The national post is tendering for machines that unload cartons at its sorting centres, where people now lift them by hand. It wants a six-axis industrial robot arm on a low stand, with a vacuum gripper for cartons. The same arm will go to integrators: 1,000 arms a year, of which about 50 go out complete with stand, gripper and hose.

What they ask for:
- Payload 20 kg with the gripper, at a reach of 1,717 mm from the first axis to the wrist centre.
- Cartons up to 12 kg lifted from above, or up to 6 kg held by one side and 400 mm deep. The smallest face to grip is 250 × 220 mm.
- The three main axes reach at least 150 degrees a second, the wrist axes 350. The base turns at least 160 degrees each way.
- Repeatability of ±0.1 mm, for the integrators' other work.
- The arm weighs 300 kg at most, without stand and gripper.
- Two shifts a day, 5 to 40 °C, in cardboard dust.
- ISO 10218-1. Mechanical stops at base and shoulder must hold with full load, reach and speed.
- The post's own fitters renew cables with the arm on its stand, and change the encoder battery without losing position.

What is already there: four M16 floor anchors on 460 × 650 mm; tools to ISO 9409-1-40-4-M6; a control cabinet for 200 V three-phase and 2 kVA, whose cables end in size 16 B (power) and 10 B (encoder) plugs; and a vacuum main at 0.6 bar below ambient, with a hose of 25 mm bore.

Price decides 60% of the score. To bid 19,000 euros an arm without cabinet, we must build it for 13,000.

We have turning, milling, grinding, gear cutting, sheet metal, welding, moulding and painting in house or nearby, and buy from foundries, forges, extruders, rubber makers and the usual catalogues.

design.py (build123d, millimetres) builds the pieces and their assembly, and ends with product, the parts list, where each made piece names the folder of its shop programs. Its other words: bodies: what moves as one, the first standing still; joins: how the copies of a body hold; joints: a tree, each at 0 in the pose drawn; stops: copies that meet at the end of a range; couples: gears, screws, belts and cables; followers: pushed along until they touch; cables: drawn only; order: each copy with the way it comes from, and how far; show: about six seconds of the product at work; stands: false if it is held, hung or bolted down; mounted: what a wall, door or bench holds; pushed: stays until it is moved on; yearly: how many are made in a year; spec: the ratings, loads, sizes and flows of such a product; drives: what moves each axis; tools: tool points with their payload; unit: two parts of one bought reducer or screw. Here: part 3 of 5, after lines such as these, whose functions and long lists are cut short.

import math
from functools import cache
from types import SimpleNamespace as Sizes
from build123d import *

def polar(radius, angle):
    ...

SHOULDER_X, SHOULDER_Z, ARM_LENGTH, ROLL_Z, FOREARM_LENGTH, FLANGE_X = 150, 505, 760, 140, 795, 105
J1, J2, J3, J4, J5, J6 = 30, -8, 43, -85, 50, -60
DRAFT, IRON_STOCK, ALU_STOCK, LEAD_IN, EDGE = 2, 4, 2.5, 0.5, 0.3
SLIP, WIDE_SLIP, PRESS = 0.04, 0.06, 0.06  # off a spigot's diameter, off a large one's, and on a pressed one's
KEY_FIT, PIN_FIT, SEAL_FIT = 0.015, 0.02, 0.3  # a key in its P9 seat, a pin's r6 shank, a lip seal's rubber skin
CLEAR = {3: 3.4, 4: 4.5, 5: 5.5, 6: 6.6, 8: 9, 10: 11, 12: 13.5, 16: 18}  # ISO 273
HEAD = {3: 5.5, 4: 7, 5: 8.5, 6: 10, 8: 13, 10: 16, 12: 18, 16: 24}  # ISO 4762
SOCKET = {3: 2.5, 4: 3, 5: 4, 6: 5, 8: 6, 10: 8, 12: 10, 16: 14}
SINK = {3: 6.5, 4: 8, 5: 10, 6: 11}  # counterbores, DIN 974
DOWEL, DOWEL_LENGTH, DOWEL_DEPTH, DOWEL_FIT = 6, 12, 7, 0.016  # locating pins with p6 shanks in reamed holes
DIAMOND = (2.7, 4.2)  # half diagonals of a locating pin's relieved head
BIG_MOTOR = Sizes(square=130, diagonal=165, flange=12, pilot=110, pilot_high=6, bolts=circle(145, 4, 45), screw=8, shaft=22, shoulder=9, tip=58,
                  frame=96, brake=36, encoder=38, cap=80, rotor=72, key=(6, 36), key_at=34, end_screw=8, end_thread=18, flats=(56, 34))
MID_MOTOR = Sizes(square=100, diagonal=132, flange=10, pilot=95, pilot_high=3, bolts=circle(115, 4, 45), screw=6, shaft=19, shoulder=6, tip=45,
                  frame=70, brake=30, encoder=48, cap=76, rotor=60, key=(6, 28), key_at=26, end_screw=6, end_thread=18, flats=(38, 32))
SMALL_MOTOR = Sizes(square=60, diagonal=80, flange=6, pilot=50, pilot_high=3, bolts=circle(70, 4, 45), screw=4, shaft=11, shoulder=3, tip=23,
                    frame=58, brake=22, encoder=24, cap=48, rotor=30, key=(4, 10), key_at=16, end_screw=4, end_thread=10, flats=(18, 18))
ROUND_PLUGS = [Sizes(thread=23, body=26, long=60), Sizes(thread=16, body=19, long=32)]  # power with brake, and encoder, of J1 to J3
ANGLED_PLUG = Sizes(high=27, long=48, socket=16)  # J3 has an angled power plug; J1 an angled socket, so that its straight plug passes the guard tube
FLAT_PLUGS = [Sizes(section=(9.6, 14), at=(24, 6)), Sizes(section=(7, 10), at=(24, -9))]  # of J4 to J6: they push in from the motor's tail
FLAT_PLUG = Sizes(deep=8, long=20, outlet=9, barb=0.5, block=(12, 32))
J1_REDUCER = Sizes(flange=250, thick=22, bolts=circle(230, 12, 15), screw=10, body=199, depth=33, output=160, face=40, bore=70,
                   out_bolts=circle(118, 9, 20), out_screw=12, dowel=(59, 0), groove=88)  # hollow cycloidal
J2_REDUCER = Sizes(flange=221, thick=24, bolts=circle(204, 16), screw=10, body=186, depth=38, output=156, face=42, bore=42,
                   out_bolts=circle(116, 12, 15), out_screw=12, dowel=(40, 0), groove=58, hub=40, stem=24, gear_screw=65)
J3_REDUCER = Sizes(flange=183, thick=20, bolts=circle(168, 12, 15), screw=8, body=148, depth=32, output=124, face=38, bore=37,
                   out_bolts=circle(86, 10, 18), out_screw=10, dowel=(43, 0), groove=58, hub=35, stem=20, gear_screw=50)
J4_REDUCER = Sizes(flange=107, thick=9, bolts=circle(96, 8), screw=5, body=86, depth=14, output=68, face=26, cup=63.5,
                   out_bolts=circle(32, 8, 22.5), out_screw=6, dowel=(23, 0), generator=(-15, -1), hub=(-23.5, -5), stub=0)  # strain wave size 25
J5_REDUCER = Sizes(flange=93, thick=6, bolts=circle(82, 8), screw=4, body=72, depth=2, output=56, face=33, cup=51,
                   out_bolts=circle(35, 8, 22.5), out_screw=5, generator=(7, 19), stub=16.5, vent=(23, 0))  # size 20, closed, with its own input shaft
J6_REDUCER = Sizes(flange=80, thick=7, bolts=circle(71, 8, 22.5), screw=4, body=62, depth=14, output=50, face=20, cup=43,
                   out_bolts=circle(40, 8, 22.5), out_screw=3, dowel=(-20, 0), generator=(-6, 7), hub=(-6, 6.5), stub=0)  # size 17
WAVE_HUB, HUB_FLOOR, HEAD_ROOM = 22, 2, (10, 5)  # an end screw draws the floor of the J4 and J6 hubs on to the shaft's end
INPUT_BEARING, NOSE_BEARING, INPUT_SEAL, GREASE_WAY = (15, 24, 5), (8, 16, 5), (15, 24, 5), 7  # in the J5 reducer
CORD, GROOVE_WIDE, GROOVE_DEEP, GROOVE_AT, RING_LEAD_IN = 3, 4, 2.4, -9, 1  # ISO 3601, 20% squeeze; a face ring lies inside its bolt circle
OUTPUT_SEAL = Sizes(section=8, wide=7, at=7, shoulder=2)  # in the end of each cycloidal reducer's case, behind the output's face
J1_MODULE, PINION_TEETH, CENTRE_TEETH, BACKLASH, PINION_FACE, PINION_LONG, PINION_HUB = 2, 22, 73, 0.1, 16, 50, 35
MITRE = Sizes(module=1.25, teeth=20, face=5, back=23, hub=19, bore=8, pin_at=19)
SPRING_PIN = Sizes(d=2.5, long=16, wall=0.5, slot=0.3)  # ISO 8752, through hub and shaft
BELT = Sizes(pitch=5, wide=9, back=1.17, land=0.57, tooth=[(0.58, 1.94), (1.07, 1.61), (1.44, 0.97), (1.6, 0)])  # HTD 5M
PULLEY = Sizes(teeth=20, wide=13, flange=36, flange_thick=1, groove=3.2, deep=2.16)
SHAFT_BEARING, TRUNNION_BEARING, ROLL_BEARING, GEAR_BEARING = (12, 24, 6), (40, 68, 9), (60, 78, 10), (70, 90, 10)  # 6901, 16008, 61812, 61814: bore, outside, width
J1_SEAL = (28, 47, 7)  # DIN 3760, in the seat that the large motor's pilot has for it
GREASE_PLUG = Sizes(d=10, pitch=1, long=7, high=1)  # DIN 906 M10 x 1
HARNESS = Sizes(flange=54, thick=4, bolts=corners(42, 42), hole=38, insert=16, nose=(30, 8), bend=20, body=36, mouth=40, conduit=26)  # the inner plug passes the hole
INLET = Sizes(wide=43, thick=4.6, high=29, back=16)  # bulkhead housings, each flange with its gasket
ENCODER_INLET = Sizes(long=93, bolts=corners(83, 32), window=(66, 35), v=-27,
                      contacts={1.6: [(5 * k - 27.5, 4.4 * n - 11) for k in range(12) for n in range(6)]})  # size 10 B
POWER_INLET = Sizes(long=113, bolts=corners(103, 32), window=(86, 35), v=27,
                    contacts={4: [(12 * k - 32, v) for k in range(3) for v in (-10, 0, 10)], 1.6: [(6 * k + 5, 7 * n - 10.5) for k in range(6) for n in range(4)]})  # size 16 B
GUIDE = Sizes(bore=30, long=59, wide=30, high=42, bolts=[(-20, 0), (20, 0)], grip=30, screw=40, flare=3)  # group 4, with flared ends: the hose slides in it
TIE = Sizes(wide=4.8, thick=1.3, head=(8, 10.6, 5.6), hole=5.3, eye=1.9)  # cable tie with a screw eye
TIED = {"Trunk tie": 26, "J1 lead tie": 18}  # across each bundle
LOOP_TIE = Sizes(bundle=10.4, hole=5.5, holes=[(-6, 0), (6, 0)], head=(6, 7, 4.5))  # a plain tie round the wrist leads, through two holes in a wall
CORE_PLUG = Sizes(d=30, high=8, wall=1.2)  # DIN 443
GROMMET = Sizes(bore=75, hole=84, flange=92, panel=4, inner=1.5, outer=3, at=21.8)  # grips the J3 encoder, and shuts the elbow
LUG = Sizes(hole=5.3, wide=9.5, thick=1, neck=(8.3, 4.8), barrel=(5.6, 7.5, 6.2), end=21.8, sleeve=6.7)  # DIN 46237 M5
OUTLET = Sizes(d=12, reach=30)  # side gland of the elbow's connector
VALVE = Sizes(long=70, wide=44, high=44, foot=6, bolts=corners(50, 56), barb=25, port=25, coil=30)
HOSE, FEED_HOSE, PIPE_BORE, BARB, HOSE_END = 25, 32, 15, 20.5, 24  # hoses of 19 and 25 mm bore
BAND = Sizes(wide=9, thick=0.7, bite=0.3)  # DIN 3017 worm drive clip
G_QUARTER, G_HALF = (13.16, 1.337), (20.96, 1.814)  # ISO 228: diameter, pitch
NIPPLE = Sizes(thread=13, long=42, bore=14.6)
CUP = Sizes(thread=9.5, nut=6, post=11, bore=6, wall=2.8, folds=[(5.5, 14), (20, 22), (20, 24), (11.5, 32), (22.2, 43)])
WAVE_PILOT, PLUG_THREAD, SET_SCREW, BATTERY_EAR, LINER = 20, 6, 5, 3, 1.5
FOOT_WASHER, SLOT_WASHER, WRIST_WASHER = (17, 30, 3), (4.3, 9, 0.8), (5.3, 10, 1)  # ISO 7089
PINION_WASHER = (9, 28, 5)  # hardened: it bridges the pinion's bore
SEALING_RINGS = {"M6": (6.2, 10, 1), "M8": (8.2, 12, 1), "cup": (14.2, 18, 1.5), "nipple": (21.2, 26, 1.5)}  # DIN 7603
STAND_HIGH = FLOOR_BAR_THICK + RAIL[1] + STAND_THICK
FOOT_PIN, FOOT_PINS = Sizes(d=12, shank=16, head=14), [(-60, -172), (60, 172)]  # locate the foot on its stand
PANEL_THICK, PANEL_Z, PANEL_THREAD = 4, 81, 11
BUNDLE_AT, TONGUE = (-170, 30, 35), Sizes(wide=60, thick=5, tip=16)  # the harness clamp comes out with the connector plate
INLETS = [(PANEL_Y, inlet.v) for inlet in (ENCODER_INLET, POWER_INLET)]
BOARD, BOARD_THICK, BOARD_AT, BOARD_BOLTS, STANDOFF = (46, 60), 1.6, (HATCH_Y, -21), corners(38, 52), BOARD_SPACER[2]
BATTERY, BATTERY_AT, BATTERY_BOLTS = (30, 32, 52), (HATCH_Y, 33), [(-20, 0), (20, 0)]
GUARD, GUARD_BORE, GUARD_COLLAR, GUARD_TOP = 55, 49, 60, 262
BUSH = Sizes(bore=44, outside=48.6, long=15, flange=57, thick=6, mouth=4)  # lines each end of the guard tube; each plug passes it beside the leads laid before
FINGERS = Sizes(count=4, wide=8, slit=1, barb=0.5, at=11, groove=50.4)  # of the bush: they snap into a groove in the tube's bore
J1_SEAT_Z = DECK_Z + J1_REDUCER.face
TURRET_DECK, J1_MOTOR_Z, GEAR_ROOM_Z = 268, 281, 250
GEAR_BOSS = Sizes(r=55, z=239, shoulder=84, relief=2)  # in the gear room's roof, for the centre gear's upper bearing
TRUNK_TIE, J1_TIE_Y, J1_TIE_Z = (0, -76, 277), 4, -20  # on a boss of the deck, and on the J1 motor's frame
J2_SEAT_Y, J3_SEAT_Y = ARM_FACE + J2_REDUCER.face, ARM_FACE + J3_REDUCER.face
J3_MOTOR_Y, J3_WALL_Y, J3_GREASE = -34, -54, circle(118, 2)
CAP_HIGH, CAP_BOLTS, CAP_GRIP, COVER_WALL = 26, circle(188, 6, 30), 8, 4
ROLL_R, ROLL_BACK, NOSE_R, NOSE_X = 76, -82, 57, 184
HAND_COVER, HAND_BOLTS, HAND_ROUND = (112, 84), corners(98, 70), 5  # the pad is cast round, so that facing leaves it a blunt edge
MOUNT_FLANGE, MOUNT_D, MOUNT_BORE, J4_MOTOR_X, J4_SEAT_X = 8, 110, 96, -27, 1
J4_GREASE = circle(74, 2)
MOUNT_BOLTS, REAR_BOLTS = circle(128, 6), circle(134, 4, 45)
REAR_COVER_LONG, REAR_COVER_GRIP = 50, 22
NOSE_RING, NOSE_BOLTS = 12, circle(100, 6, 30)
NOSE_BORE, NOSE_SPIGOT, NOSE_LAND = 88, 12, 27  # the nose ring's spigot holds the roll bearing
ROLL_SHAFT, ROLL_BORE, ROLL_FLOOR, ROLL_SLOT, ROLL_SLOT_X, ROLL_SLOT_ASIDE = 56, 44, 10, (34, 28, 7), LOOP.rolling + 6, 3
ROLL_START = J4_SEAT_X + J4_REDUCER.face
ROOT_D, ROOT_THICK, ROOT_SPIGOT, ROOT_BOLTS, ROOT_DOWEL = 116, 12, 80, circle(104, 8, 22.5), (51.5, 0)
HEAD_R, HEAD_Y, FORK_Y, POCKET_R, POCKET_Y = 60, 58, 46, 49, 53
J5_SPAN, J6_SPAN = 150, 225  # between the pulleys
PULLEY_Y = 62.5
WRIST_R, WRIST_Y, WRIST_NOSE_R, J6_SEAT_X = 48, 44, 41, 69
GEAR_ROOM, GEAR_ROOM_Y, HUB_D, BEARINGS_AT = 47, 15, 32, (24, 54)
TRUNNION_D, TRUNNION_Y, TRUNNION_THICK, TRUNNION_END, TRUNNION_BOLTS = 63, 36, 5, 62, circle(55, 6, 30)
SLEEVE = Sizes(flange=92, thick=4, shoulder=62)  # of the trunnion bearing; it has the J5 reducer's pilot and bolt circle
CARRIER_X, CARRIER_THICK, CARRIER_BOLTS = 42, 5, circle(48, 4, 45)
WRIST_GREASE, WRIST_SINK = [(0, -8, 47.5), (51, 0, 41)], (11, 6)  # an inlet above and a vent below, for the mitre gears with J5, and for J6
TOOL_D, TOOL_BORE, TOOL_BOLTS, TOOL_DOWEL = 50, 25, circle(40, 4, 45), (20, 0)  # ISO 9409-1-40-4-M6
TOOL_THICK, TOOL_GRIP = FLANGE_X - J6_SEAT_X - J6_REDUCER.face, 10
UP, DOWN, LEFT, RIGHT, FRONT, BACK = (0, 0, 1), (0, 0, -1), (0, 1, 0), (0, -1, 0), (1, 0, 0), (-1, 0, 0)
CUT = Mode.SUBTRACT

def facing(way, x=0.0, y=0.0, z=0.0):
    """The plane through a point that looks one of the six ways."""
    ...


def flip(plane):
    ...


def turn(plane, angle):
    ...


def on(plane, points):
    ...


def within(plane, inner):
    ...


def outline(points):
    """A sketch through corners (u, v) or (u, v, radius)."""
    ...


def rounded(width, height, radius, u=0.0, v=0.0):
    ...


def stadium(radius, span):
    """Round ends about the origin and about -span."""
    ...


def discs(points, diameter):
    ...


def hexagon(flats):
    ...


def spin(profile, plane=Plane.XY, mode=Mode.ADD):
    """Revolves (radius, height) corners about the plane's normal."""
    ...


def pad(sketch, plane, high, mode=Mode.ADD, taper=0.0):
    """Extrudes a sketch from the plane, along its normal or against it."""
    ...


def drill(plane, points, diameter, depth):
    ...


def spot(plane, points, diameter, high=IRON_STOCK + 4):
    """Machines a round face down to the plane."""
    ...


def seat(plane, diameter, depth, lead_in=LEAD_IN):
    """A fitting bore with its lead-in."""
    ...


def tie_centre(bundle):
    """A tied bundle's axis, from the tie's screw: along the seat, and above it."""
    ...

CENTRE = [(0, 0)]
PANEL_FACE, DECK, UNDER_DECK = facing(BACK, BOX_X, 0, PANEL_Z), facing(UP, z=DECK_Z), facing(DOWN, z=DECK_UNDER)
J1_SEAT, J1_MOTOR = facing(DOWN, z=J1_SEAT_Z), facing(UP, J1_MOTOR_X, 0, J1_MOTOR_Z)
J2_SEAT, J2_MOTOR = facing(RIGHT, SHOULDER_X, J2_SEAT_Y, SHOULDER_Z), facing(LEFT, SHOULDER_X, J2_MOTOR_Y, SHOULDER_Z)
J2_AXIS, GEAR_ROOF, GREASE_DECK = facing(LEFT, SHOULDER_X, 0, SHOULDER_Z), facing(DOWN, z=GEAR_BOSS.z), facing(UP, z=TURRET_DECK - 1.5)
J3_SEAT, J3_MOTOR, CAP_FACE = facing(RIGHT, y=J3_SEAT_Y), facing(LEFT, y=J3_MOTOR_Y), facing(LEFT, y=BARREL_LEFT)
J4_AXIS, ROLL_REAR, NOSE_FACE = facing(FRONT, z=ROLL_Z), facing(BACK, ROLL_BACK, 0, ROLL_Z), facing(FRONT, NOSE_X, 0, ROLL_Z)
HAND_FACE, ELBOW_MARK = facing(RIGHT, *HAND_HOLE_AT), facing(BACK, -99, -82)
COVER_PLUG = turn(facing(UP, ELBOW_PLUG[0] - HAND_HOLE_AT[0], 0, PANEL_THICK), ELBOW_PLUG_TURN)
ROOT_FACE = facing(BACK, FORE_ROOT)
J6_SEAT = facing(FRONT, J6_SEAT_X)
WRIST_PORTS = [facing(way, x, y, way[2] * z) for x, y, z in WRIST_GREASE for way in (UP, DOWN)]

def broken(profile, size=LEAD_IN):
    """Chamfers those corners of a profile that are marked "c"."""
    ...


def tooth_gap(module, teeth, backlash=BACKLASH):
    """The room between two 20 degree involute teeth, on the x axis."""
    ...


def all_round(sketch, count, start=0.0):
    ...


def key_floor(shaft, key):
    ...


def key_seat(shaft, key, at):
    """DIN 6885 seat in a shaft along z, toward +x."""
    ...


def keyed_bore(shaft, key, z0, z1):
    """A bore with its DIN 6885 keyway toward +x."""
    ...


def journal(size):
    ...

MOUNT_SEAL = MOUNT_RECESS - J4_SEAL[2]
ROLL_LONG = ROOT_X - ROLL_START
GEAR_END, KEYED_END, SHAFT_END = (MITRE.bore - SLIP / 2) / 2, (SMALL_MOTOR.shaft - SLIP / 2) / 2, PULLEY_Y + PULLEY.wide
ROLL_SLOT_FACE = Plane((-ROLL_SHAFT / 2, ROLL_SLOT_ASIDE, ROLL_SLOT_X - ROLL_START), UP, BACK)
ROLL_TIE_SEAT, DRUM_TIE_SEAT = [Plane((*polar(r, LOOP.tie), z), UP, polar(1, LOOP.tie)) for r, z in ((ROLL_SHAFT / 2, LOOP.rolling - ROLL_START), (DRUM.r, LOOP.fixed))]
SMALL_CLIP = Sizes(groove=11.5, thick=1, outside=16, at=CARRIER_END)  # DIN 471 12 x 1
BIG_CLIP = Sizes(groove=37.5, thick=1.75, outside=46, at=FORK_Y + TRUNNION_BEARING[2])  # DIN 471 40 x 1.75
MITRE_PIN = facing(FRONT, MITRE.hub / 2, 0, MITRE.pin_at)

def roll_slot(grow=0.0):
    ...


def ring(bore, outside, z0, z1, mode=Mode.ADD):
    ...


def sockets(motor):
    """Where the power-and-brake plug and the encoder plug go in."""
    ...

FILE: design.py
FRAME_THREAD = facing(FRONT, BIG_MOTOR.square / 2, J1_TIE_Y - tie_centre(TIED["J1 lead tie"])[0], J1_TIE_Z)
SOCKET_MOUTH = facing(LEFT, 0, ANGLED_PLUG.socket, ANGLED_PLUG.high)


def motor_body(motor):
    """The square, with its corners cut back for the screws."""
    half, cut = motor.square / 2, (math.hypot(*motor.bolts[0]) - HEAD[motor.screw] / 2 - 1.5) * math.sqrt(2) - motor.square / 2
    return outline([(u, v, 2) for u, v in ((half, cut), (cut, half), (-cut, half), (-half, cut), (-half, -cut), (-cut, -half), (cut, -half), (half, -cut))])


def make_motor_frame(motor):
    with BuildPart() as frame:
        pad(rounded(motor.square, motor.square, 0), Plane.XY, -motor.flange)
        pad(discs(CENTRE, motor.diagonal), Plane.XY, -motor.flange, Mode.INTERSECT)
        pad(motor_body(motor), Plane.XY, -motor.frame)
        ring(0, motor.pilot - SLIP / 2, 0, motor.pilot_high)
        drill(Plane.XY, motor.bolts, CLEAR[motor.screw], motor.flange)
        ring(0, 0.86 * motor.square, -motor.frame + 8, -motor.flange, CUT)
        Hole(motor.shaft / 2 + 3.03)
        if motor is BIG_MOTOR:
            drill(FRAME_THREAD, CENTRE, 5, 9)
            seat(facing(UP, z=motor.pilot_high), *J1_SEAL[1:])
    return frame.part


def make_motor_stator(motor):
    with BuildPart() as stator:
        ring(motor.rotor + 1, 0.86 * motor.square, -motor.frame + 8, -motor.flange)
    return stator.part


def make_motor_rotor(motor):
    with BuildPart() as rotor:
        ring(0, motor.shaft - SLIP / 2, -motor.frame - motor.brake - 8, motor.tip)
        ring(0, motor.shaft + 6, -motor.frame + 1, motor.shoulder)
        ring(0, motor.rotor, -motor.frame + 8.3, -motor.flange - 0.3)
        key_seat(motor.shaft, motor.key, motor.key_at)
        drill(facing(UP, z=motor.tip), CENTRE, motor.end_screw, motor.end_thread)
    return rotor.part


def flat_plug(plug, plane=Plane.XY, play=0.0, mode=Mode.ADD):
    """A flat plug with the barb of its latch; with play, its socket."""
    thick, wide = plug.section
    pad(rounded(thick + play, wide + play, 1), plane.offset(-FLAT_PLUG.deep), FLAT_PLUG.deep + FLAT_PLUG.long, mode)
    pad(outline([(1 - thick / 2, -3), (-thick / 2 - FLAT_PLUG.barb - play, -3), (-thick / 2 - play, -6), (1 - thick / 2, -6)]), within(plane, facing(RIGHT, y=2 + play)), 4 + 2 * play, mode)


def make_motor_brake(motor):
    back = facing(UP, z=-motor.frame)
    with BuildPart() as brake:
        pad(motor_body(motor), back, -motor.brake)
        if motor is SMALL_MOTOR:
            pad(rounded(*FLAT_PLUG.block, 2, (motor.square - FLAT_PLUG.block[0]) / 2), back, -motor.brake)
            for plug, socket in zip(FLAT_PLUGS, sockets(motor)):
                flat_plug(plug, socket, 0.1, CUT)
        else:
            split(bisect_by=sockets(motor)[0], keep=Keep.BOTTOM)
            drill(sockets(motor)[0], CENTRE, ROUND_PLUGS[0].thread, PLUG_THREAD + 1)
        Hole(motor.shaft / 2 + 0.5)
    return brake.part


def make_motor_encoder(motor):
    top = -motor.frame - motor.brake
    with BuildPart() as encoder:
        spin([(0, top), (motor.cap / 2, top), (motor.cap / 2, top - motor.encoder, 5), (0, top - motor.encoder)])
        pad(rounded(motor.cap, 24, 0), facing(FRONT, motor.flats[1], 0, top - 12), 10, CUT)
        if motor is not SMALL_MOTOR:
            drill(sockets(motor)[1], CENTRE, ROUND_PLUGS[1].thread, PLUG_THREAD + 1)
        drill(facing(UP, z=top), CENTRE, motor.shaft + 1, 9)
    return encoder.part


def make_motor_plug(size, angled=False):
    """An angled plug's lead leaves toward +y."""
    r = size.body / 2
    plane, back, long = (facing(LEFT, z=ANGLED_PLUG.high), -r - 1, ANGLED_PLUG.long) if angled else (Plane.XY, 0, size.long)
    with BuildPart() as plug:
        ring(0, size.thread, -PLUG_THREAD, 0)
        spin([(0, back), (r, back), (r, long - 10), (r - 2, long - 10), (r - 2, long, 2), (0, long)], plane)
        if angled:
            ring(0, size.body - 1, 0, ANGLED_PLUG.high)
    return plug.part


def make_angled_socket(size):
    with BuildPart() as socket:
        ring(0, size.thread, -PLUG_THREAD, 0)
        ring(0, size.body - 1, 0, ANGLED_PLUG.high)
        pad(discs(CENTRE, size.body), SOCKET_MOUTH, -ANGLED_PLUG.socket - size.body / 2 - 1)
        drill(SOCKET_MOUTH, CENTRE, size.thread, PLUG_THREAD + 1)
    return socket.part


def make_flat_plug(size):
    with BuildPart() as plug:
        flat_plug(size)
    return plug.part


def make_key(key):
    wide, long = key
    with BuildPart() as part:
        pad(stadium((wide + KEY_FIT) / 2, long - wide), facing(UP, (long - wide) / 2), wide)
    return part.part


# ======== Bought: reducers. The flange's seat is z = 0, the output looks to +z; their teeth are left out
def race(unit):
    """Bore, outside and width of a cycloidal reducer's two main bearings."""
    return unit.output - 12, unit.output + 10, 12

def race_end(unit):
    return unit.face - OUTPUT_SEAL.at - OUTPUT_SEAL.wide - OUTPUT_SEAL.shoulder


def race_heights(unit):
    return -unit.depth + 3, race_end(unit) - race(unit)[2]


def output_seal(unit):
    return unit.output, unit.output + 2 * OUTPUT_SEAL.section, OUTPUT_SEAL.wide


def make_cycloidal_case(unit):
    (bore, outside, wide), end = race(unit), unit.face - OUTPUT_SEAL.at
    with BuildPart() as case:
        spin(broken([(bore / 2 + 0.5, -unit.depth), ((unit.body - WIDE_SLIP) / 2, -unit.depth, "c"), ((unit.body - WIDE_SLIP) / 2, 0), (unit.flange / 2, 0), (unit.flange / 2, unit.thick, "c"),
                     (unit.body / 2, unit.thick), (unit.body / 2, end, "c"), (bore / 2 + 0.5, end)], 1))
        for z in race_heights(unit):
            ring(0, outside, z, z + wide, CUT)
        ring(0, unit.output + 0.9, race_end(unit) - 1, unit.face, CUT)
        seat(facing(UP, z=end), *output_seal(unit)[1:])
        ring(unit.body - 2 * GROOVE_DEEP, unit.flange, GROOVE_AT - GROOVE_WIDE / 2, GROOVE_AT + GROOVE_WIDE / 2, CUT)
        spot(Plane.XY, unit.bolts, CLEAR[unit.screw], unit.thick)
    return case.part


def make_cycloidal_carrier(unit):
    face, groove = facing(UP, z=unit.face), unit.groove
    with BuildPart() as carrier:
        ring(unit.bore, race(unit)[0] - 0.06, -unit.depth + 1, unit.face)
        ring(unit.bore, unit.output - SLIP, race_end(unit) + 0.2, unit.face)
        ring(0, unit.bore + 8, -unit.depth + 21, -unit.depth + 31, CUT)
        ring(groove - GROOVE_WIDE, groove + GROOVE_WIDE, unit.face - GROOVE_DEEP, unit.face, CUT)
        drill(face, unit.out_bolts, unit.out_screw, 2 * unit.out_screw + 1)
        drill(face, [unit.dowel], DOWEL, DOWEL_DEPTH)
    return carrier.part


def make_main_bearing(unit):
    with BuildPart() as bearing:
        ring(*race(unit)[:2], 0, race(unit)[2])
    return bearing.part


def make_centre_gear():
    """Its lower end runs in the reducer, its upper hub in the turret's bearing."""
    back, bore, shoulder = -J1_REDUCER.depth + 1, GUARD + 5, J1_SEAT_Z - GEAR_BOSS.z
    top = J1_SEAT_Z - J1_MOTOR_Z + BIG_MOTOR.shoulder + PINION_LONG - 1
    with BuildPart() as gear:
        ring(bore, J1_MODULE * (CENTRE_TEETH + 2), top - PINION_FACE + 2, top)
        pad(all_round(tooth_gap(J1_MODULE, CENTRE_TEETH), CENTRE_TEETH), facing(UP, z=top), -PINION_FACE, CUT)
        ring(bore, J1_REDUCER.bore + 10, top, back - 0.1)
        ring(bore, J1_REDUCER.bore - 0.06, top, back + 30)
        ring(bore, J1_REDUCER.bore + 7, back + 20.1, back + 29.9)
        ring(bore, GEAR_BEARING[0] + 5, shoulder, top)
        spin(broken([(bore / 2, shoulder), (journal(GEAR_BEARING), shoulder), (journal(GEAR_BEARING), shoulder - GEAR_BEARING[2], "c"), (bore / 2, shoulder - GEAR_BEARING[2])]))
    return gear.part


def gear_end(motor, unit):
    """Where the input gear ends, from the motor's face."""
    return motor.tip + unit.gear_screw - 2 * motor.end_screw


def make_input_gear(motor, unit):
    with BuildPart() as gear:
        spin(broken([(0, motor.shoulder), (unit.hub / 2, motor.shoulder), (unit.hub / 2, motor.tip + 8, "c"), (unit.stem / 2, motor.tip + 8), (unit.stem / 2, gear_end(motor, unit), "c"), (0, gear_end(motor, unit))], 2))
        keyed_bore(motor.shaft, motor.key, 0, motor.tip + 1)
        Hole(CLEAR[motor.end_screw] / 2)
    return gear.part


def output_back(unit):
    return max(unit.generator[1] + 2, unit.face - 16)


def make_wave_case(unit):
    with BuildPart() as case:
        ring(unit.cup + 0.6, unit.body - SLIP, -unit.depth, unit.face - 3)
        ring(unit.cup + 0.6, unit.flange, 0, unit.thick)
        ring(unit.cup - 8, unit.cup + 2, unit.generator[0] + 1, unit.generator[0] + 1.8)
        ring(0, unit.output + 0.1, output_back(unit) - 0.2, unit.face, CUT)
        spot(Plane.XY, unit.bolts, CLEAR[unit.screw], unit.thick)
        if unit.stub:  # the cover that holds the input shaft's bearing and seal
            ring(INPUT_BEARING[1], unit.cup + 2, -unit.depth, unit.generator[0] + 1)
            drill(facing(DOWN, z=-unit.depth), [unit.vent], GREASE_PLUG.d, unit.depth + unit.generator[0] + 1.8)
    return case.part


def make_wave_output(unit):
    """The flexspline, and the inner ring of the crossed roller bearing."""
    face = facing(UP, z=unit.face)
    with BuildPart() as output:
        ring(0, unit.output - SLIP, output_back(unit), unit.face)
        ring(unit.cup - 2, unit.cup, unit.generator[0] + 2, output_back(unit))
        drill(face, unit.out_bolts, unit.out_screw, 2 * unit.out_screw + 1)
        drill(face, CENTRE, WAVE_PILOT, 3)
        if unit.stub:
            spot(facing(UP, z=output_back(unit)), CENTRE, *NOSE_BEARING[1:])
            Hole(GREASE_WAY / 2)
        else:
            spot(facing(UP, z=output_back(unit)), CENTRE, *HEAD_ROOM)
            drill(face, [unit.dowel], DOWEL, DOWEL_DEPTH)
    return output.part


def make_wave_generator(unit):
    low, high = unit.generator
    with BuildPart() as generator:
        ring(0, unit.cup - 2.1, low + 2, high - 2)
        if unit.stub:
            ring(0, 2 * KEYED_END, -unit.stub, low)
            ring(0, INPUT_BEARING[0] - WIDE_SLIP, PULLEY.wide - unit.stub, low + 2)
            ring(0, INPUT_BEARING[0] + 3, low + 1.1, low + 2)
            ring(0, NOSE_BEARING[0] + 3, high - 2, output_back(unit) - 0.1)
            ring(0, NOSE_BEARING[0] - WIDE_SLIP, high, output_back(unit) + NOSE_BEARING[2] - 1)
            key_seat(SMALL_MOTOR.shaft, SMALL_MOTOR.key, PULLEY.wide / 2 - unit.stub)
        else:
            ring(0, WAVE_HUB, unit.hub[0], unit.hub[1] + HUB_FLOOR)
            keyed_bore(SMALL_MOTOR.shaft, SMALL_MOTOR.key, *unit.hub)
            Hole(CLEAR[SMALL_MOTOR.end_screw] / 2)
            chamfer(generator.faces().sort_by(Axis.Z)[0].outer_wire().edges(), 1)
    return generator.part


# ======== Bought: belts, gears, bearings and seals
PITCH_R = PULLEY.teeth * BELT.pitch / (2 * math.pi)
PULLEY_SCREW = facing(BACK, -KEYED_END, 0, PULLEY.wide / 2)


def make_belt(span):
    lap = span + math.pi * PITCH_R

    def along(s, h):
        """The point s along the pitch line and h outside it."""
        way, s = (1, s) if s < lap else (-1, s - lap)
        u, v = (s - span, PITCH_R + h) if s < span else polar(PITCH_R + h, 90 - math.degrees((s - span) / PITCH_R))
        return way * (u + span / 2) - span / 2, way * v

    tooth = [(-u, deep) for u, deep in BELT.tooth[::-1]] + BELT.tooth
    with BuildPart() as belt:
        pad(stadium(PITCH_R + BELT.back, span), Plane.XY, BELT.wide)
        pad(outline([along((k + 0.5) * BELT.pitch + u, -BELT.land - deep) for k in range(round(2 * lap / BELT.pitch)) for u, deep in tooth]), Plane.XY, BELT.wide, CUT)
    return belt.part


def make_pulley(flanged=True):
    r, inner = PITCH_R - BELT.land, facing(UP, z=PULLEY.flange_thick)
    with BuildPart() as pulley:
        ring(0, 2 * r, 0, PULLEY.wide)
        pad(all_round(rounded(2 * PULLEY.deep, PULLEY.groove, 1.45, r), PULLEY.teeth, 180 / PULLEY.teeth), inner, PULLEY.wide - 2 * PULLEY.flange_thick, CUT)
        for z in (0, PULLEY.wide - PULLEY.flange_thick) if flanged else ():
            ring(0, PULLEY.flange, z, z + PULLEY.flange_thick)
        keyed_bore(SMALL_MOTOR.shaft, SMALL_MOTOR.key, 0, PULLEY.wide)
        spin([(0, 0), (SMALL_MOTOR.shaft / 2 + EDGE, 0), (0, SMALL_MOTOR.shaft / 2 + EDGE)], mode=CUT)
        spot(PULLEY_SCREW.offset(-2), CENTRE, 4, r)
    return pulley.part


def make_mitre_gear():
    """The apex of the pitch cone is the origin."""
    r, tip = MITRE.module * MITRE.teeth / 2, MITRE.module / math.sqrt(2)
    toe = 1 - MITRE.face / (r * math.sqrt(2))
    with BuildPart() as gap:
        for k in (toe - 0.15, 1.15):
            with BuildSketch(Plane((0, 0, 2 * r * k), (1, 0, -1), (1, 0, 1))):
                add(tooth_gap(MITRE.module * k, MITRE.teeth * math.sqrt(2), BACKLASH * k))
        loft(ruled=True)
    with BuildPart() as gear:
        spin([(MITRE.bore / 2, toe * (r + 2)), (toe * (r - 2), toe * (r + 2)), (toe * (r + tip), toe * (r - tip)), (r + tip, r - tip), (r - 2, r + 2), (MITRE.hub / 2, r + 2),
              (MITRE.hub / 2, MITRE.back), (MITRE.bore / 2 + EDGE, MITRE.back), (MITRE.bore / 2, MITRE.back - EDGE)])
        with PolarLocations(0, MITRE.teeth):
            add(gap.part, mode=CUT)
        drill(MITRE_PIN, CENTRE, SPRING_PIN.d, MITRE.hub)
    return gear.part


def make_bearing_ring(size, outer):
    bore, outside, wide = size
    parting = bore + 0.32 * (outside - bore)
    fit, track = (outside / 2, parting / 2 + 0.05) if outer else (bore / 2, parting / 2)
    with BuildPart() as part:
        spin(broken([(track, 0), (fit, 0, "c"), (fit, wide, "c"), (track, wide)], EDGE))
    return part.part


def make_lip_seal(size):
    """The air side lies on z = 0."""
    r, outer, wide = size[0] / 2, (size[1] + SEAL_FIT) / 2, size[2]
    with BuildPart() as seal:
        spin([(r + 1, 0), (outer, 0), (outer, wide), (outer - 2, wide), (outer - 2, 2), (r + 3, 2), (r + 3, wide - 1), (r + 0.8, wide - 1), (r - 0.25, wide - 2), (r - 0.25, wide - 2.6)])
    return seal.part


def make_o_ring(bore, cord=CORD):
    with BuildPart() as part:
        Torus((bore + cord) / 2, cord / 2)
    return part.part


def make_circlip(clip):
    with BuildPart() as part:
        ring(clip.groove, clip.outside, 0, clip.thick)
        pad(rounded(clip.outside, clip.groove / 5, 0, clip.outside / 2), Plane.XY, clip.thick, CUT)
    return part.part


# ======== Bought: fasteners
def make_cap_screw(size, long):
    with BuildPart() as screw:
        spin(broken([(0, -long), (size / 2, -long, "c"), (size / 2, 0), (HEAD[size] / 2, 0), (HEAD[size] / 2, size, "c"), (0, size)], size / 10))
        pad(hexagon(SOCKET[size]), facing(UP, z=size), -0.55 * size, CUT)
    return screw.part


def make_set_screw():
    with BuildPart() as screw:
        ring(0, 4, -SET_SCREW, 0)
        pad(hexagon(2), Plane.XY, -2, CUT)
    return screw.part


def make_spring_pin():
    r, bore = (SPRING_PIN.d + PRESS) / 2, SPRING_PIN.d / 2 - SPRING_PIN.wall
    with BuildPart() as pin:
        spin(broken([(bore, -SPRING_PIN.long), (r, -SPRING_PIN.long, "c"), (r, 0, "c"), (bore, 0)], EDGE))
        pad(rounded(SPRING_PIN.d, SPRING_PIN.slot, 0, r), Plane.XY, -SPRING_PIN.long, CUT)
    return pin.part


def make_diamond_pin():
    across, along = DIAMOND
    with BuildPart() as pin:
        ring(0, DOWEL, DOWEL_LENGTH / 2, DOWEL_LENGTH)
        pad(outline([(across, 0), (0, along), (-across, 0), (0, -along)]), Plane.XY, DOWEL_LENGTH, Mode.INTERSECT)
        ring(0, DOWEL + DOWEL_FIT, 0, DOWEL_LENGTH / 2)
    return pin.part


def make_washer(bore, outside, long):
    with BuildPart() as part:
        ring(bore, outside, 0, long)
    return part.part


def make_screw_plug():
    with BuildPart() as plug:
        ring(0, GREASE_PLUG.d, -GREASE_PLUG.long, GREASE_PLUG.high)
        pad(hexagon(5), facing(UP, z=GREASE_PLUG.high), -5, CUT)
    return plug.part


def make_foot_pin(relieved=False):
    shank, head = (FOOT_PIN.d + PIN_FIT) / 2, (FOOT_PIN.d - WIDE_SLIP) / 2
    with BuildPart() as pin:
        spin(broken([(0, -FOOT_PIN.shank), (shank, -FOOT_PIN.shank, "c"), (shank, 0), (head, 0), (head, FOOT_PIN.head - 6), (head - 2, FOOT_PIN.head), (0, FOOT_PIN.head)]))
        if relieved:  # a diamond head, narrow toward the round pin
            across, along = [size * FOOT_PIN.d / DOWEL for size in DIAMOND]
            pad(discs(CENTRE, 2 * FOOT_PIN.d) - outline([(across, 0), (0, along), (-across, 0), (0, -along)]), Plane.XY, FOOT_PIN.head, CUT)
    return pin.part


def make_core_plug():
    r = (CORE_PLUG.d + PRESS) / 2
    with BuildPart() as plug:
        spin([(0, 0), (r, 0, 2), (r, CORE_PLUG.high), (r - CORE_PLUG.wall, CORE_PLUG.high), (r - CORE_PLUG.wall, CORE_PLUG.wall, 0.8), (0, CORE_PLUG.wall)])
    return plug.part


def make_stop_buffer(size):
    with BuildPart() as buffer:
        pad(rounded(size.long, size.wide, 2), Plane.XY, size.high)
        pad(rounded(size.long + size.ear, size.wide, 2, size.ear / 2), Plane.XY, size.back)
        spot(Plane.XY, size.bolts, CLEAR[5], size.back)
        spot(facing(UP, z=size.back), size.bolts, HEAD[5] + 0.5, size.high)
    return buffer.part


def make_cable_tie(bundle):
    """The screw goes through the origin, and the bundle runs along y."""
    (x, z), (head_high, head_wide, head_long) = tie_centre(bundle), TIE.head
    strap = facing(RIGHT, x, TIE.wide / 2, z)
    with BuildPart() as tie:
        pad(stadium(TIE.hole, TIE.hole), facing(UP, TIE.hole), TIE.eye)
        pad(rounded(head_long, head_wide, 1, TIE.hole + head_long / 2), Plane.XY, head_high)
        pad(discs(CENTRE, bundle + 2 * TIE.thick), strap, TIE.wide)
        pad(outline([(0, 0), (-bundle / 2 - 1, 0), (-bundle / 2 - 1, -bundle / 2 - 1), (0, -bundle / 2 - 1)]), strap, TIE.wide)
        spot(strap, CENTRE, bundle, TIE.wide)
        spot(Plane.XY, CENTRE, TIE.hole)
    return tie.part


def make_loop_tie(wall):
    """The head lies on z = 0; the strap goes down through the wall and round the bundle behind it."""
    span, deep, strap = LOOP_TIE.bundle, wall + LOOP_TIE.bundle, facing(RIGHT, y=TIE.wide / 2)
    with BuildPart() as tie:
        pad(rounded(span + 2 * TIE.thick, deep + 2 * TIE.thick, 1 + TIE.thick, 0, -deep / 2), strap, TIE.wide)
        pad(rounded(span, deep, 1, 0, -deep / 2), strap, TIE.wide, CUT)
        pad(rounded(*LOOP_TIE.head[:2], 1), facing(UP, z=EDGE), LOOP_TIE.head[2])
    return tie.part


def make_guard_bush():
    r, seat_r, barb_r = BUSH.bore / 2, BUSH.outside / 2, GUARD_BORE / 2 + FINGERS.barb
    fingers, windows = [all_round(rounded(r / 2, wide, 0, r), FINGERS.count) for wide in (FINGERS.wide, FINGERS.wide + 2 * FINGERS.slit)]
    with BuildPart() as bush:
        spin([(r + 1, -FINGERS.at), (seat_r, -FINGERS.at), (barb_r, seat_r - barb_r - FINGERS.at), (seat_r, 1 - BUSH.long), (r + 1, 1 - BUSH.long)])
        pad(fingers, Plane.XY, -BUSH.long, Mode.INTERSECT)
        spin([(r, -BUSH.long, 1), (seat_r, -BUSH.long, 1), (seat_r, 0), (BUSH.flange / 2, 0), (BUSH.flange / 2, BUSH.thick, 2), (r, BUSH.thick, BUSH.mouth)])
        pad(windows - fingers, Plane.XY, -BUSH.long, CUT)
    return bush.part


def make_grommet():
    bore, waist, rim, top = GROMMET.bore / 2, (GROMMET.hole + SEAL_FIT) / 2, GROMMET.flange / 2, GROMMET.panel + GROMMET.outer
    with BuildPart() as grommet:
        spin([(bore + 2, -GROMMET.inner), (rim, -GROMMET.inner, 1), (rim, 0), (waist, 0), (waist, GROMMET.panel), (rim, GROMMET.panel), (rim, top, 2), (bore, top, 1), (bore, 1)])
    return grommet.part


def make_slot_liner():
    with BuildPart() as liner:
        ring(ROLL_BORE - 2 * LINER, ROLL_SHAFT + 2 * LINER, 0, ROLL_LONG)
        pad(roll_slot(2 * LINER) - roll_slot(-LINER), ROLL_SLOT_FACE.offset(2), -ROLL_SHAFT / 2, Mode.INTERSECT)
        with BuildPart(mode=CUT):
            ring(ROLL_BORE, ROLL_SHAFT, 0, ROLL_LONG)
            pad(roll_slot(), ROLL_SLOT_FACE, -ROLL_SHAFT / 2, CUT)
    return liner.part


# ======== Bought: connectors, battery and vacuum parts
def make_inlet(size):
    with BuildPart() as inlet:
        pad(rounded(size.long, INLET.wide, 4), Plane.XY, INLET.thick)
        pad(rounded(size.window[0] + 7, INLET.wide, 5), Plane.XY, INLET.high)
        pad(rounded(size.window[0] - 2, size.window[1] - 2, 3), Plane.XY, -INLET.back)
        pad(rounded(*size.window, 3), facing(UP, z=INLET.high), -14, CUT)
        for d, points in size.contacts.items():
            pad(discs(points, d), facing(UP, z=INLET.high - 14), 10)
        spot(Plane.XY, size.bolts, CLEAR[4], INLET.thick)
    return inlet.part


def make_harness_connector(outlet=False):
    """Angled bulkhead connector; the conduit leaves toward +x."""
    high, r = HARNESS.thick + HARNESS.bend, HARNESS.body / 2
    with BuildPart() as connector:
        pad(rounded(HARNESS.flange, HARNESS.flange, 6), Plane.XY, HARNESS.thick)
        spin([(0, 0), (r, 0), (r, high + r, 12), (0, high + r)])
        spot(Plane.XY, CENTRE, *[size + 0.1 for size in HARNESS.nose])
        pad(discs(CENTRE, HARNESS.conduit + 4), facing(FRONT, z=high), HARNESS.mouth)
        if outlet:
            pad(hexagon(OUTLET.d), facing(RIGHT, z=HARNESS.bend), OUTLET.reach)
        spot(Plane.XY, HARNESS.bolts, CLEAR[4], HARNESS.thick)
    return connector.part


def make_trunk_plug():
    """The inner half of a harness connector: it is drawn out of its hole, latched to the outer half, and pushed back with it."""
    with BuildPart() as plug:
        ring(0, HARNESS.body, -HARNESS.insert, 0)
        ring(0, HARNESS.nose[0], 0, HARNESS.nose[1])
        chamfer(plug.edges().group_by(Axis.Z)[0] + plug.edges().group_by(Axis.Z)[-1], 1)
    return plug.part


def make_cable_gland(size):
    with BuildPart() as gland:  # body, seal and dome nut as one
        pad(hexagon(size.flats), Plane.XY, 5)
        pad(hexagon(size.flats), facing(UP, z=7), 9)
        spin([(0, -size.thread), (size.d / 2, -size.thread), (size.d / 2, size.high, 2.5), (0, size.high)])
        Hole(size.bore / 2)
    return gland.part


def along_the_barrel(x):
    return facing(FRONT, x, 0, LUG.barrel[0] / 2)


def make_earth_terminal():
    barrel, start, long = LUG.barrel
    with BuildPart() as lug:
        with BuildSketch():
            Circle(LUG.wide / 2)
            Rectangle(*LUG.neck, align=(Align.MIN, Align.CENTER))
            Circle(LUG.hole / 2, mode=CUT)
        extrude(amount=LUG.thick)
        with BuildSketch(along_the_barrel(start)):
            Circle(barrel / 2)
            Circle(barrel / 2 - LUG.thick, mode=CUT)
        extrude(amount=long)
    return lug.part


def make_earth_terminal_sleeve():
    with BuildPart() as sleeve:
        with BuildSketch(along_the_barrel(LUG.neck[0])):
            Circle(LUG.sleeve / 2)
            Circle(LUG.barrel[0] / 2, mode=CUT)
        extrude(amount=LUG.end - LUG.neck[0])
    return sleeve.part


def make_battery_pack():
    with BuildPart() as pack:
        pad(rounded(BATTERY[0] + 18, BATTERY[1], 4), Plane.XY, BATTERY_EAR)
        pad(rounded(*BATTERY[:2], 7), Plane.XY, BATTERY[2])
        spot(Plane.XY, BATTERY_BOLTS, CLEAR[3])
    return pack.part


def make_clamp(size):
    with BuildPart() as clamp:  # two halves with a gap that the screws draw shut, here as one
        pad(rounded(size.long, size.high, 3, 0, size.high / 2), facing(RIGHT, y=size.wide / 2), size.wide)
        spot(facing(RIGHT, 0, size.wide / 2, size.high / 2), CENTRE, size.bore, size.wide)
        fillet(clamp.edges().filter_by(GeomType.CIRCLE).group_by(SortBy.RADIUS)[-1], size.flare)
        spot(Plane.XY, size.bolts, CLEAR[6], size.high)
        spot(facing(UP, z=size.grip), size.bolts, SINK[6], size.high)
    return clamp.part


def make_hose_end(barb, outside):
    with BuildPart() as end:  # the length of a hose that lies over its barb, as a piece of its own
        ring(barb - BAND.bite, outside, -HOSE_END, 0)
    return end.part


def make_hose_clip(hose):
    with BuildPart() as clip:
        ring(hose - BAND.bite, hose + 2 * BAND.thick, -BAND.wide / 2, BAND.wide / 2)
        pad(rounded(9, BAND.wide + 2, 3), facing(RIGHT, hose / 2 + 4.7, 7), 14)
        pad(hexagon(7), facing(RIGHT, hose / 2 + 5, -7), 5)
    return clip.part


def make_valve():
    reach = VALVE.long / 2 + VALVE.barb
    with BuildPart() as valve:
        pad(rounded(VALVE.long, VALVE.wide + 24, 5), Plane.XY, VALVE.foot)
        pad(rounded(VALVE.long, VALVE.wide, 5), Plane.XY, VALVE.high)
        pad(discs(CENTRE, BARB), facing(FRONT, -reach, 0, VALVE.port), 2 * reach)
        spin([(0, 0), (15, 0), (15, VALVE.coil, 3), (0, VALVE.coil)], facing(UP, -16, 0, VALVE.high))  # solenoid
        pad(rounded(24, 24, 2, 18), facing(UP, z=VALVE.high), 16)  # vacuum switch
        spot(facing(FRONT, -reach, 0, VALVE.port), CENTRE, PIPE_BORE, 2 * reach)
        spot(Plane.XY, VALVE.bolts, CLEAR[5], VALVE.foot)
    return valve.part


def make_hose_nipple():
    with BuildPart() as nipple:
        ring(0, G_HALF[0], -NIPPLE.thread, 0)
        pad(hexagon(26), Plane.XY, 8)
        ring(0, BARB, 0, NIPPLE.long)
        Hole(NIPPLE.bore / 2)
    return nipple.part


def make_suction_cup_fitting():
    with BuildPart() as fitting:
        ring(0, G_QUARTER[0], -CUP.thread, 0)
        pad(hexagon(17), Plane.XY, CUP.nut)
        ring(0, CUP.post, 0, CUP.nut + 8)
        Hole(CUP.bore / 2)
    return fitting.part


def make_suction_cup():
    with BuildPart() as cup:
        spin([(CUP.post / 2, CUP.nut), *CUP.folds, *[(r + CUP.wall, z) for r, z in CUP.folds[::-1]], (CUP.post / 2 + CUP.wall, CUP.nut)])
    return cup.part


TURRET = Pos(0, 0, STAND_HIGH) * Rot(0, 0, 180)
BASE = TURRET * Rot(0, 0, -J1)
ARM = TURRET * Pos(SHOULDER_X, 0, SHOULDER_Z) * Rot(0, J2, 0)
ELBOW = ARM * Pos(0, 0, ARM_LENGTH) * Rot(0, J3, 0)
FOREARM = ELBOW * Pos(FOREARM_LENGTH, 0, ROLL_Z) * Rot(J4, 0, 0)
WRIST = FOREARM * Rot(0, J5, 0)
FLANGE = WRIST * Rot(J6, 0, 0)
FRAMES = {"base": BASE, "turret": TURRET, "lower arm": ARM, "elbow": ELBOW, "forearm": FOREARM, "wrist": WRIST, "flange": FLANGE,
          "J1 rotor": TURRET, "J1 centre gear": TURRET, "J2 rotor": TURRET, "J3 rotor": ELBOW, "J4 rotor": ELBOW, "J5 rotor": FOREARM, "J5 input": FOREARM,
          "J6 rotor": FOREARM, "J6 cross shaft": FOREARM, "J6 input": WRIST, "J1 stop": BASE}

# ======== Order of assembly: each step also says where its copies sit, and on which body
PLACES, BODIES, JOINS, ORDER, STEPS = {}, {body: [] for body in FRAMES}, [], [], []


def point(body, at):
    return [round(v, 3) for v in (FRAMES[body] * Pos(*at)).position]


def heading(body, way):
    return [round(v, 6) for v in ((FRAMES[body] * Pos(*way)).position - FRAMES[body].position).normalized()]


def place(name, body, planes):
    """Copies of a piece on a body; gives their names."""
    copies = []
    for plane in planes if isinstance(planes, list) else [planes]:
        PLACES.setdefault(name, []).append(FRAMES[body] * plane.location)
        copies.append(f"{name}-{len(PLACES[name])}")
    BODIES[body] += copies
    return copies


def step(copies, body, way, travel=80):
    STEPS.append({"put": copies, "from": heading(body, way), "travel": travel})
    return copies


def put(name, body, planes, way=None, travel=80, press=None):
    """Places copies and brings them in, along their own z unless a way is given."""
    copies = step(place(name, body, planes), body, way or (planes[0] if isinstance(planes, list) else planes).z_dir, travel)
    JOINS.extend([copy, press, "press"] for copy in copies if press)
    return copies


def screws(body, plane, points, size, long, clear=15):
    put(f"Cap screw M{size}x{long}", body, on(plane, points), travel=long + clear)


def built(name):
    """The steps since the last group make this one."""
    ORDER.append({"group": name, "steps": STEPS[:]})
    STEPS.clear()
    return ["@" + name]


def dowel(body, plane, at, into):
    put("Diamond pin", body, on(plane.offset(-DOWEL_LENGTH / 2), [at]), travel=20, press=into)


def key(body, plane, motor, at, shaft):
    put("Key {0}x{0}x{1}".format(*motor.key), body, within(plane, Plane((key_floor(motor.shaft, motor.key), 0, at), UP, FRONT)), travel=8, press=shaft)


def servo(kind, motor, body, rotor_body, plane):
    """A motor with its key."""
    rotor = place(f"{kind} motor rotor", rotor_body, plane)
    step([c for part in ("frame", "stator", "brake", "encoder") for c in place(f"{kind} motor {part}", body, plane)] + rotor, body, plane.z_dir)
    key(rotor_body, plane, motor, motor.key_at, rotor[0])


def round_plugs(power, motor, body, plane):
    seats = [within(plane, socket) for socket in sockets(motor)]
    for name, socket in zip((power, "Motor plug M16"), seats):
        put(name, body, socket, travel=20)
    return seats


def flat_plugs(body, plane, number):
    for name, socket in zip(("Wrist power plug", "Wrist encoder plug"), sockets(SMALL_MOTOR)):
        JOINS.append([*put(name, body, within(plane, socket), travel=35), f"Small motor brake-{number}", "snap"])


def tie_down(name, body, plane):
    put(name, body, plane, travel=10)
    put("Cap screw M5x10", body, plane.offset(TIE.eye), travel=13)


def sealed(size, body, planes):
    """Lays copper rings on the planes; gives the planes on top of them."""
    put(f"Sealing ring for {size}", body, planes, travel=20)
    return [plane.offset(SEALING_RINGS[size][2]) for plane in planes]


def input_gear(axis, motor, unit, plane):
    body = f"{axis} rotor"
    put(f"{axis} input gear", body, plane)
    put(f"{axis} gear screw with thread lock", body, sealed(f"M{motor.end_screw}", body, [plane.offset(gear_end(motor, unit))]))


def ring_bores(unit):
    """The O-rings on a cycloidal reducer's pilot and in its output face."""
    return unit.body - 5, unit.groove - CORD


def cycloidal(axis, unit, body, plane, out_body, out_plane, more=()):
    step([*place(f"{axis} reducer case", body, plane), *place(f"{axis} reducer carrier", out_body, out_plane),
          *place(f"{axis} main bearing", body, [plane.offset(z) for z in race_heights(unit)]),
          *place(f"{axis} output seal", body, flip(plane.offset(unit.face - OUTPUT_SEAL.at))), *more], body, plane.z_dir)
    for name, owner, at in ((f"{axis} pilot O-ring", body, plane.offset(GROOVE_AT)), (f"{axis} face O-ring", out_body, out_plane.offset(unit.face - GROOVE_DEEP / 2))):
        STEPS.append({"put": place(name, owner, at), "in_place": "opened"})  # endless rings, stretched over the pilot or laid in the groove


def wave_generator(axis, unit, body, plane):
    """It is screwed to its shaft before the reducer goes over it."""
    put(f"{axis} wave generator", body, plane, travel=40)
    put("Generator screw with thread lock", body, plane.offset(unit.hub[1] + HUB_FLOOR), travel=25)


def strain_wave(axis, body, plane, out_body, out_plane):
    return place(f"{axis} reducer case", body, plane) + place(f"{axis} flexspline output", out_body, out_plane)


def bearing(kind, body, plane, housing, inner_body, inner_plane, shaft, way, fits):
    """fits: how the outer and the inner ring are held; glue is a retaining compound that can be parted again."""
    rings = step(place(f"{kind} bearing outer ring", body, plane) + place(f"{kind} bearing inner ring", inner_body, inner_plane), body, way, 60)
    JOINS.extend([copy, other, fit] for copy, other, fit in zip(rings, (housing, shaft), fits) if fit)


def bevel_cartridge(housing, plane, body, shaft_plane):
    """A bevel shaft with its gear, in two bearings. The gear is set with retaining compound, so that it has no play, and pinned before the bearings go on."""
    shaft, = put("Bevel shaft", body, shaft_plane)
    gear, = put("Mitre gear", body, shaft_plane, -plane.z_dir, 25)
    pin, = put("Spring pin", body, within(shaft_plane, MITRE_PIN.offset((SPRING_PIN.long - MITRE.hub) / 2)), travel=25, press=shaft)
    JOINS.extend([[gear, shaft, "glue"], [pin, gear, "press"]])
    for at in BEARINGS_AT:
        if at == BEARINGS_AT[1]:
            put(housing, "wrist", plane)
        bearing("Shaft", "wrist", plane.offset(at), housing + "-1", body, shaft_plane.offset(at), shaft, plane.z_dir, ("glue", "press"))
    put("Shaft circlip", body, shaft_plane.offset(SMALL_CLIP.at), travel=25)
    key(body, shaft_plane, SMALL_MOTOR, PULLEY_Y + PULLEY.wide / 2, shaft)
    return built(housing.lower() + " with bevel shaft")


def pulley(name, body, plane):
    put(name, body, plane, travel=25)
    put("Set screw with thread lock", body, within(plane, PULLEY_SCREW.offset(SET_SCREW)), travel=15)


def harness_connector(body, plane, name="Harness connector", long=12):
    step(place(name, body, plane) + place(name + " plug", body, plane), body, plane.z_dir, 40)
    screws(body, plane.offset(HARNESS.thick), HARNESS.bolts, 4, long)


def clamp_on(name, size, body, plane, screw=None):
    put(name, body, plane, travel=12)
    screws(body, plane.offset(size.grip), size.bolts, 6, screw or size.screw)


def hose_end(kind, body, tip, barb):
    """A hose pushed over a barb, and its clip."""
    end, = put(f"{kind} end", body, tip, travel=HOSE_END + 6)
    clip, = put(f"{kind} clip", body, tip.offset(-HOSE_END / 2), travel=HOSE_END)
    JOINS.extend([[end, barb, "press"], [clip, end, "clamp"]])


# Main drives
J1_DRIVE, J2_DRIVE, J3_DRIVE, J4_DRIVE = flip(J1_MOTOR), turn(flip(J2_MOTOR), 180), flip(J3_MOTOR), turn(J4_AXIS.offset(J4_MOTOR_X), 90)
servo("Large", BIG_MOTOR, "turret", "J1 rotor", J1_DRIVE)
J1_POWER_SOCKET = within(round_plugs("Angled motor socket M23", BIG_MOTOR, "turret", J1_DRIVE)[0], SOCKET_MOUTH)
put("Motor plug M23", "turret", J1_POWER_SOCKET, travel=20)
J1_TIE_SEAT = within(J1_DRIVE, FRAME_THREAD)
tie_down("J1 lead tie", "turret", J1_TIE_SEAT)
put("J1 input seal", "turret", J1_DRIVE.offset(BIG_MOTOR.pilot_high - J1_SEAL[2]), press="Large motor frame-1")
PINION_END = J1_DRIVE.offset(BIG_MOTOR.shoulder + PINION_LONG)
put("J1 pinion", "J1 rotor", flip(PINION_END), DOWN)
put("Pinion washer", "J1 rotor", PINION_END)
put("J1 gear screw with thread lock", "J1 rotor", PINION_END.offset(PINION_WASHER[2]))
j1_motor = built("J1 motor")
servo("Large", BIG_MOTOR, "turret", "J2 rotor", J2_DRIVE)
round_plugs("Motor plug M23", BIG_MOTOR, "turret", J2_DRIVE)
input_gear("J2", BIG_MOTOR, J2_REDUCER, J2_DRIVE)
j2_motor = built("J2 motor")
servo("Elbow", MID_MOTOR, "elbow", "J3 rotor", J3_DRIVE)
round_plugs("Angled motor plug M23", MID_MOTOR, "elbow", J3_DRIVE)
input_gear("J3", MID_MOTOR, J3_REDUCER, J3_DRIVE)
j3_motor = built("J3 motor")
cycloidal("J1", J1_REDUCER, "turret", J1_SEAT, "base", J1_SEAT, place("J1 centre gear", "J1 centre gear", J1_SEAT))
bearing("Centre gear", "turret", flip(GEAR_ROOF), "Turret-1", "J1 centre gear", flip(GEAR_ROOF), "J1 centre gear-1", UP, ("glue", "press"))
j1_reducer = built("J1 reducer")
cycloidal("J2", J2_REDUCER, "turret", J2_SEAT, "lower arm", facing(RIGHT, y=J2_SEAT_Y))
j2_reducer = built("J2 reducer")
cycloidal("J3", J3_REDUCER, "elbow", J3_SEAT, "lower arm", facing(RIGHT, 0, J3_SEAT_Y, ARM_LENGTH))
j3_reducer = built("J3 reducer")

# J4 drive
servo("Small", SMALL_MOTOR, "elbow", "J4 rotor", J4_DRIVE)
put("J4 drive mount", "elbow", J4_AXIS.offset(ROLL_BACK), travel=120)
screws("elbow", flip(J4_DRIVE).offset(SMALL_MOTOR.flange), SMALL_MOTOR.bolts, 4, 16)
put("Screw plug", "elbow", on(flip(J4_AXIS.offset(J4_MOTOR_X)), J4_GREASE), travel=120)
put("J4 input seal", "elbow", J4_AXIS.offset(ROLL_BACK + MOUNT_SEAL), press="J4 drive mount-1")
wave_generator("J4", J4_REDUCER, "J4 rotor", J4_DRIVE.offset(J4_SEAT_X - J4_MOTOR_X))
step(strain_wave("J4", "elbow", J4_AXIS.offset(J4_SEAT_X), "forearm", facing(FRONT, J4_SEAT_X - FOREARM_LENGTH)), "elbow", FRONT)
screws("elbow", J4_AXIS.offset(J4_SEAT_X + J4_REDUCER.thick), J4_REDUCER.bolts, 5, 20)
j4_drive = built("J4 drive")

# Elbow
ELBOW_CONNECTOR, ROLL_SEAT = within(HAND_FACE, COVER_PLUG), facing(FRONT, ROLL_START - FOREARM_LENGTH)
put("Harness cover", "elbow", HAND_FACE)
harness_connector("elbow", ELBOW_CONNECTOR, "Elbow connector", 8)
cover_unit = built("harness cover")
put("J3 motor cover", "elbow", CAP_FACE)
STEPS.append({"put": place("Encoder grommet", "elbow", CAP_FACE.offset(GROMMET.at)), "in_place": "opened"})
cap_unit = built("J3 motor cover")
put("Roll shaft", "forearm", ROLL_SEAT)
dowel("forearm", flip(ROLL_SEAT), J4_REDUCER.dowel, "Roll shaft-1")
dowel("forearm", flip(ROOT_FACE), ROOT_DOWEL, "Roll shaft-1")
shaft_unit = built("roll shaft")

ROLL_BEARING_X = NOSE_X - NOSE_SPIGOT
put("Nose ring", "elbow", NOSE_FACE)
bearing("Roll", "elbow", J4_AXIS.offset(ROLL_BEARING_X), "Nose ring-1", "forearm", facing(FRONT, ROLL_BEARING_X - FOREARM_LENGTH), "Roll shaft-1", BACK, ("press", "glue"))
put("Roll seal", "elbow", flip(NOSE_FACE.offset(NOSE_RING)), FRONT, press="Nose ring-1")
nose_unit = built("nose ring")
put("Elbow housing", "elbow", Plane.XY)
put("J3 input seal", "elbow", J3_DRIVE.offset(MID_MOTOR.pilot_high + 4), LEFT, 130, "Elbow housing-1")
step(j3_reducer, "elbow", RIGHT)
screws("elbow", J3_SEAT.offset(J3_REDUCER.thick), J3_REDUCER.bolts, 8, 35)
put("Screw plug", "elbow", on(J3_MOTOR, J3_GREASE))
step(j3_motor, "elbow", LEFT, 220)
screws("elbow", J3_MOTOR.offset(MID_MOTOR.flange), MID_MOTOR.bolts, 6, 20)
step(j4_drive, "elbow", BACK, 150)
screws("elbow", ROLL_REAR.offset(MOUNT_FLANGE), MOUNT_BOLTS, 5, 16)
put("Lead drum", "elbow", J4_AXIS, travel=140, press="Elbow housing-1")
step(nose_unit, "elbow", FRONT)
screws("elbow", NOSE_FACE.offset(NOSE_RING - 5.5), NOSE_BOLTS, 5, 16)
step(shaft_unit, "forearm", FRONT, 200)
put("Cap screw M6x20", "forearm", on(ROLL_SEAT.offset(ROLL_FLOOR), J4_REDUCER.out_bolts), travel=400)
# J4 is turned to bring the slot, and then the tie's holes, under the drum's window
STEPS.append({"put": place("Slot liner", "forearm", ROLL_SEAT), "in_place": "opened"})
ROLL_WALL = (ROLL_SHAFT - ROLL_BORE) / 2
for part_name, owner, seat_plane, host in (("Wrist lead tie", "forearm", flip(within(ROLL_SEAT, ROLL_TIE_SEAT)).offset(ROLL_WALL + 0.14), "Roll shaft-1"),
                                           ("Drum lead tie", "elbow", within(J4_AXIS, DRUM_TIE_SEAT), "Lead drum-1")):
    STEPS.append({"put": place(part_name, owner, seat_plane), "in_place": "tied"})
    JOINS.append([part_name + "-1", host, "tie"])
flat_plugs("elbow", J4_DRIVE, 1)
step(cover_unit, "elbow", RIGHT)
screws("elbow", HAND_FACE.offset(PANEL_THICK), HAND_BOLTS, 4, 12)
step(cap_unit, "elbow", LEFT)
screws("elbow", CAP_FACE.offset(CAP_GRIP), CAP_BOLTS, 4, 16)
put("Elbow rear cover", "elbow", ROLL_REAR.offset(MOUNT_FLANGE))
screws("elbow", ROLL_REAR.offset(MOUNT_FLANGE + REAR_COVER_GRIP), REAR_BOLTS, 5, 40)
elbow_unit = built("elbow")

# Wrist drives
cross_shaft = bevel_cartridge("Trunnion", facing(RIGHT), "J6 cross shaft", facing(RIGHT))
J6_INPUT = turn(facing(FRONT), 180 - J5 + 180 / MITRE.teeth)
j6_shaft = bevel_cartridge("Bearing carrier", facing(FRONT), "J6 input", J6_INPUT)
WRIST_DRIVES, wrist_motors = {"J5": facing(LEFT, -J5_SPAN, POCKET_Y), "J6": facing(RIGHT, -J6_SPAN, -POCKET_Y)}, {}
for axis_name, seat_plane in WRIST_DRIVES.items():
    servo("Small", SMALL_MOTOR, "forearm", axis_name + " rotor", turn(seat_plane, 90))
    put("Motor plate", "forearm", seat_plane)
    screws("forearm", flip(seat_plane).offset(SMALL_MOTOR.flange), SMALL_MOTOR.bolts, 4, 10)
    pulley("Pulley", axis_name + " rotor", turn(seat_plane, 90).offset(PULLEY_Y - POCKET_Y))
    wrist_motors[axis_name] = built(axis_name + " motor")
J5_SEAT = facing(RIGHT, y=POCKET_Y + J5_REDUCER.thick)
step([*strain_wave("J5", "forearm", J5_SEAT, "wrist", J5_SEAT), *place("J5 wave generator", "J5 input", J5_SEAT), *place("J5 input seal", "forearm", J5_SEAT.offset(-J5_REDUCER.depth)),
      *place("J5 input bearing", "forearm", J5_SEAT.offset(INPUT_SEAL[2] - J5_REDUCER.depth)), *place("J5 nose bearing", "wrist", J5_SEAT.offset(output_back(J5_REDUCER)))], "forearm", LEFT)
put("Screw plug", "forearm", on(flip(J5_SEAT).offset(J5_REDUCER.depth), [J5_REDUCER.vent]))
key("J5 input", facing(LEFT), SMALL_MOTOR, PULLEY_Y + PULLEY.wide / 2, "J5 wave generator-1")
pulley("Plain pulley", "J5 input", facing(LEFT, y=PULLEY_Y))
j5_reducer = built("J5 reducer")
put("Trunnion sleeve", "forearm", facing(RIGHT))
bearing("Trunnion", "forearm", facing(RIGHT, y=-FORK_Y), "Trunnion sleeve-1", "wrist", facing(RIGHT, y=-FORK_Y), "Trunnion-1", LEFT, ("press", "glue"))
sleeve_unit = built("trunnion sleeve")

# Tool flange: both pins are pressed in on the bench, so that no press force crosses the J6 bearing
TOOL_FACE, TOOL_BACK = facing(FRONT, FLANGE_X), facing(FRONT, FLANGE_X - TOOL_THICK)
put("Tool flange", "flange", TOOL_BACK)
dowel("flange", flip(TOOL_BACK), J6_REDUCER.dowel, "Tool flange-1")
dowel("flange", TOOL_FACE, TOOL_DOWEL, "Tool flange-1")
flange_unit = built("tool flange")

# Forearm and wrist
put("Forearm", "forearm", Plane.XY)
put("Wrist body", "wrist", Plane.XY, FRONT, 140)
step(j5_reducer, "forearm", LEFT)
screws("forearm", flip(J5_SEAT), J5_REDUCER.bolts, 4, 12)
WRIST_SEATS = on(facing(RIGHT, y=GEAR_ROOM_Y + WRIST_SINK[1]), J5_REDUCER.out_bolts)
put("Wrist washer", "wrist", WRIST_SEATS, travel=100)
put("Cap screw M5x16", "wrist", [plane.offset(WRIST_WASHER[2]) for plane in WRIST_SEATS], travel=300)
step(j6_shaft, "wrist", FRONT)
screws("wrist", facing(FRONT, CARRIER_X + CARRIER_THICK), CARRIER_BOLTS, 4, 12)
step(cross_shaft, "wrist", RIGHT)
screws("wrist", facing(RIGHT).offset(TRUNNION_Y + TRUNNION_THICK), TRUNNION_BOLTS, 4, 12)
step(sleeve_unit, "forearm", RIGHT)
screws("forearm", facing(RIGHT).offset(POCKET_Y + SLEEVE.thick), J5_REDUCER.bolts, 4, 10)
put("Trunnion circlip", "wrist", facing(RIGHT).offset(BIG_CLIP.at), travel=30)
pulley("Plain pulley", "J6 cross shaft", facing(RIGHT, y=-PULLEY_Y))
wave_generator("J6", J6_REDUCER, "J6 input", J6_INPUT.offset(J6_SEAT_X))
step(strain_wave("J6", "wrist", J6_SEAT, "flange", J6_SEAT), "wrist", FRONT)
screws("wrist", J6_SEAT.offset(J6_REDUCER.thick), J6_REDUCER.bolts, 4, 16)
step(flange_unit, "flange", FRONT)
screws("flange", TOOL_FACE.offset(TOOL_GRIP - TOOL_THICK), J6_REDUCER.out_bolts, 3, 16)
for port in WRIST_PORTS:
    put("Screw plug", "wrist", port, travel=30)
forearm_unit = built("forearm")

# Connector plate, and the hatch that carries the encoders' battery
BOARD_SEAT, BATTERY_SEAT = [flip(plane) for plane in on(PANEL_FACE, [BOARD_AT, BATTERY_AT])]
put("Connector plate", "base", PANEL_FACE)
put("Clamp tongue", "base", facing(UP, *BUNDLE_AT).offset(-TONGUE.thick), FRONT)
JOINS.append(["Clamp tongue-1", "Connector plate-1", "weld"])  # a 3 mm fillet
for inlet_name, size, seat_plane in zip(("Encoder connector", "Power connector"), (ENCODER_INLET, POWER_INLET), on(PANEL_FACE.offset(PANEL_THICK), INLETS)):
    put(inlet_name, "base", seat_plane)
    screws("base", seat_plane.offset(INLET.thick), size.bolts, 4, 8)
clamp_on("Harness clamp", GUIDE, "base", turn(facing(UP, *BUNDLE_AT), 90), GUIDE.grip + TONGUE.thick)
panel_unit = built("connector plate")
put("Battery hatch", "base", PANEL_FACE)
put("Board spacer", "base", on(BOARD_SEAT, BOARD_BOLTS))
put("Battery board", "base", BOARD_SEAT.offset(STANDOFF))
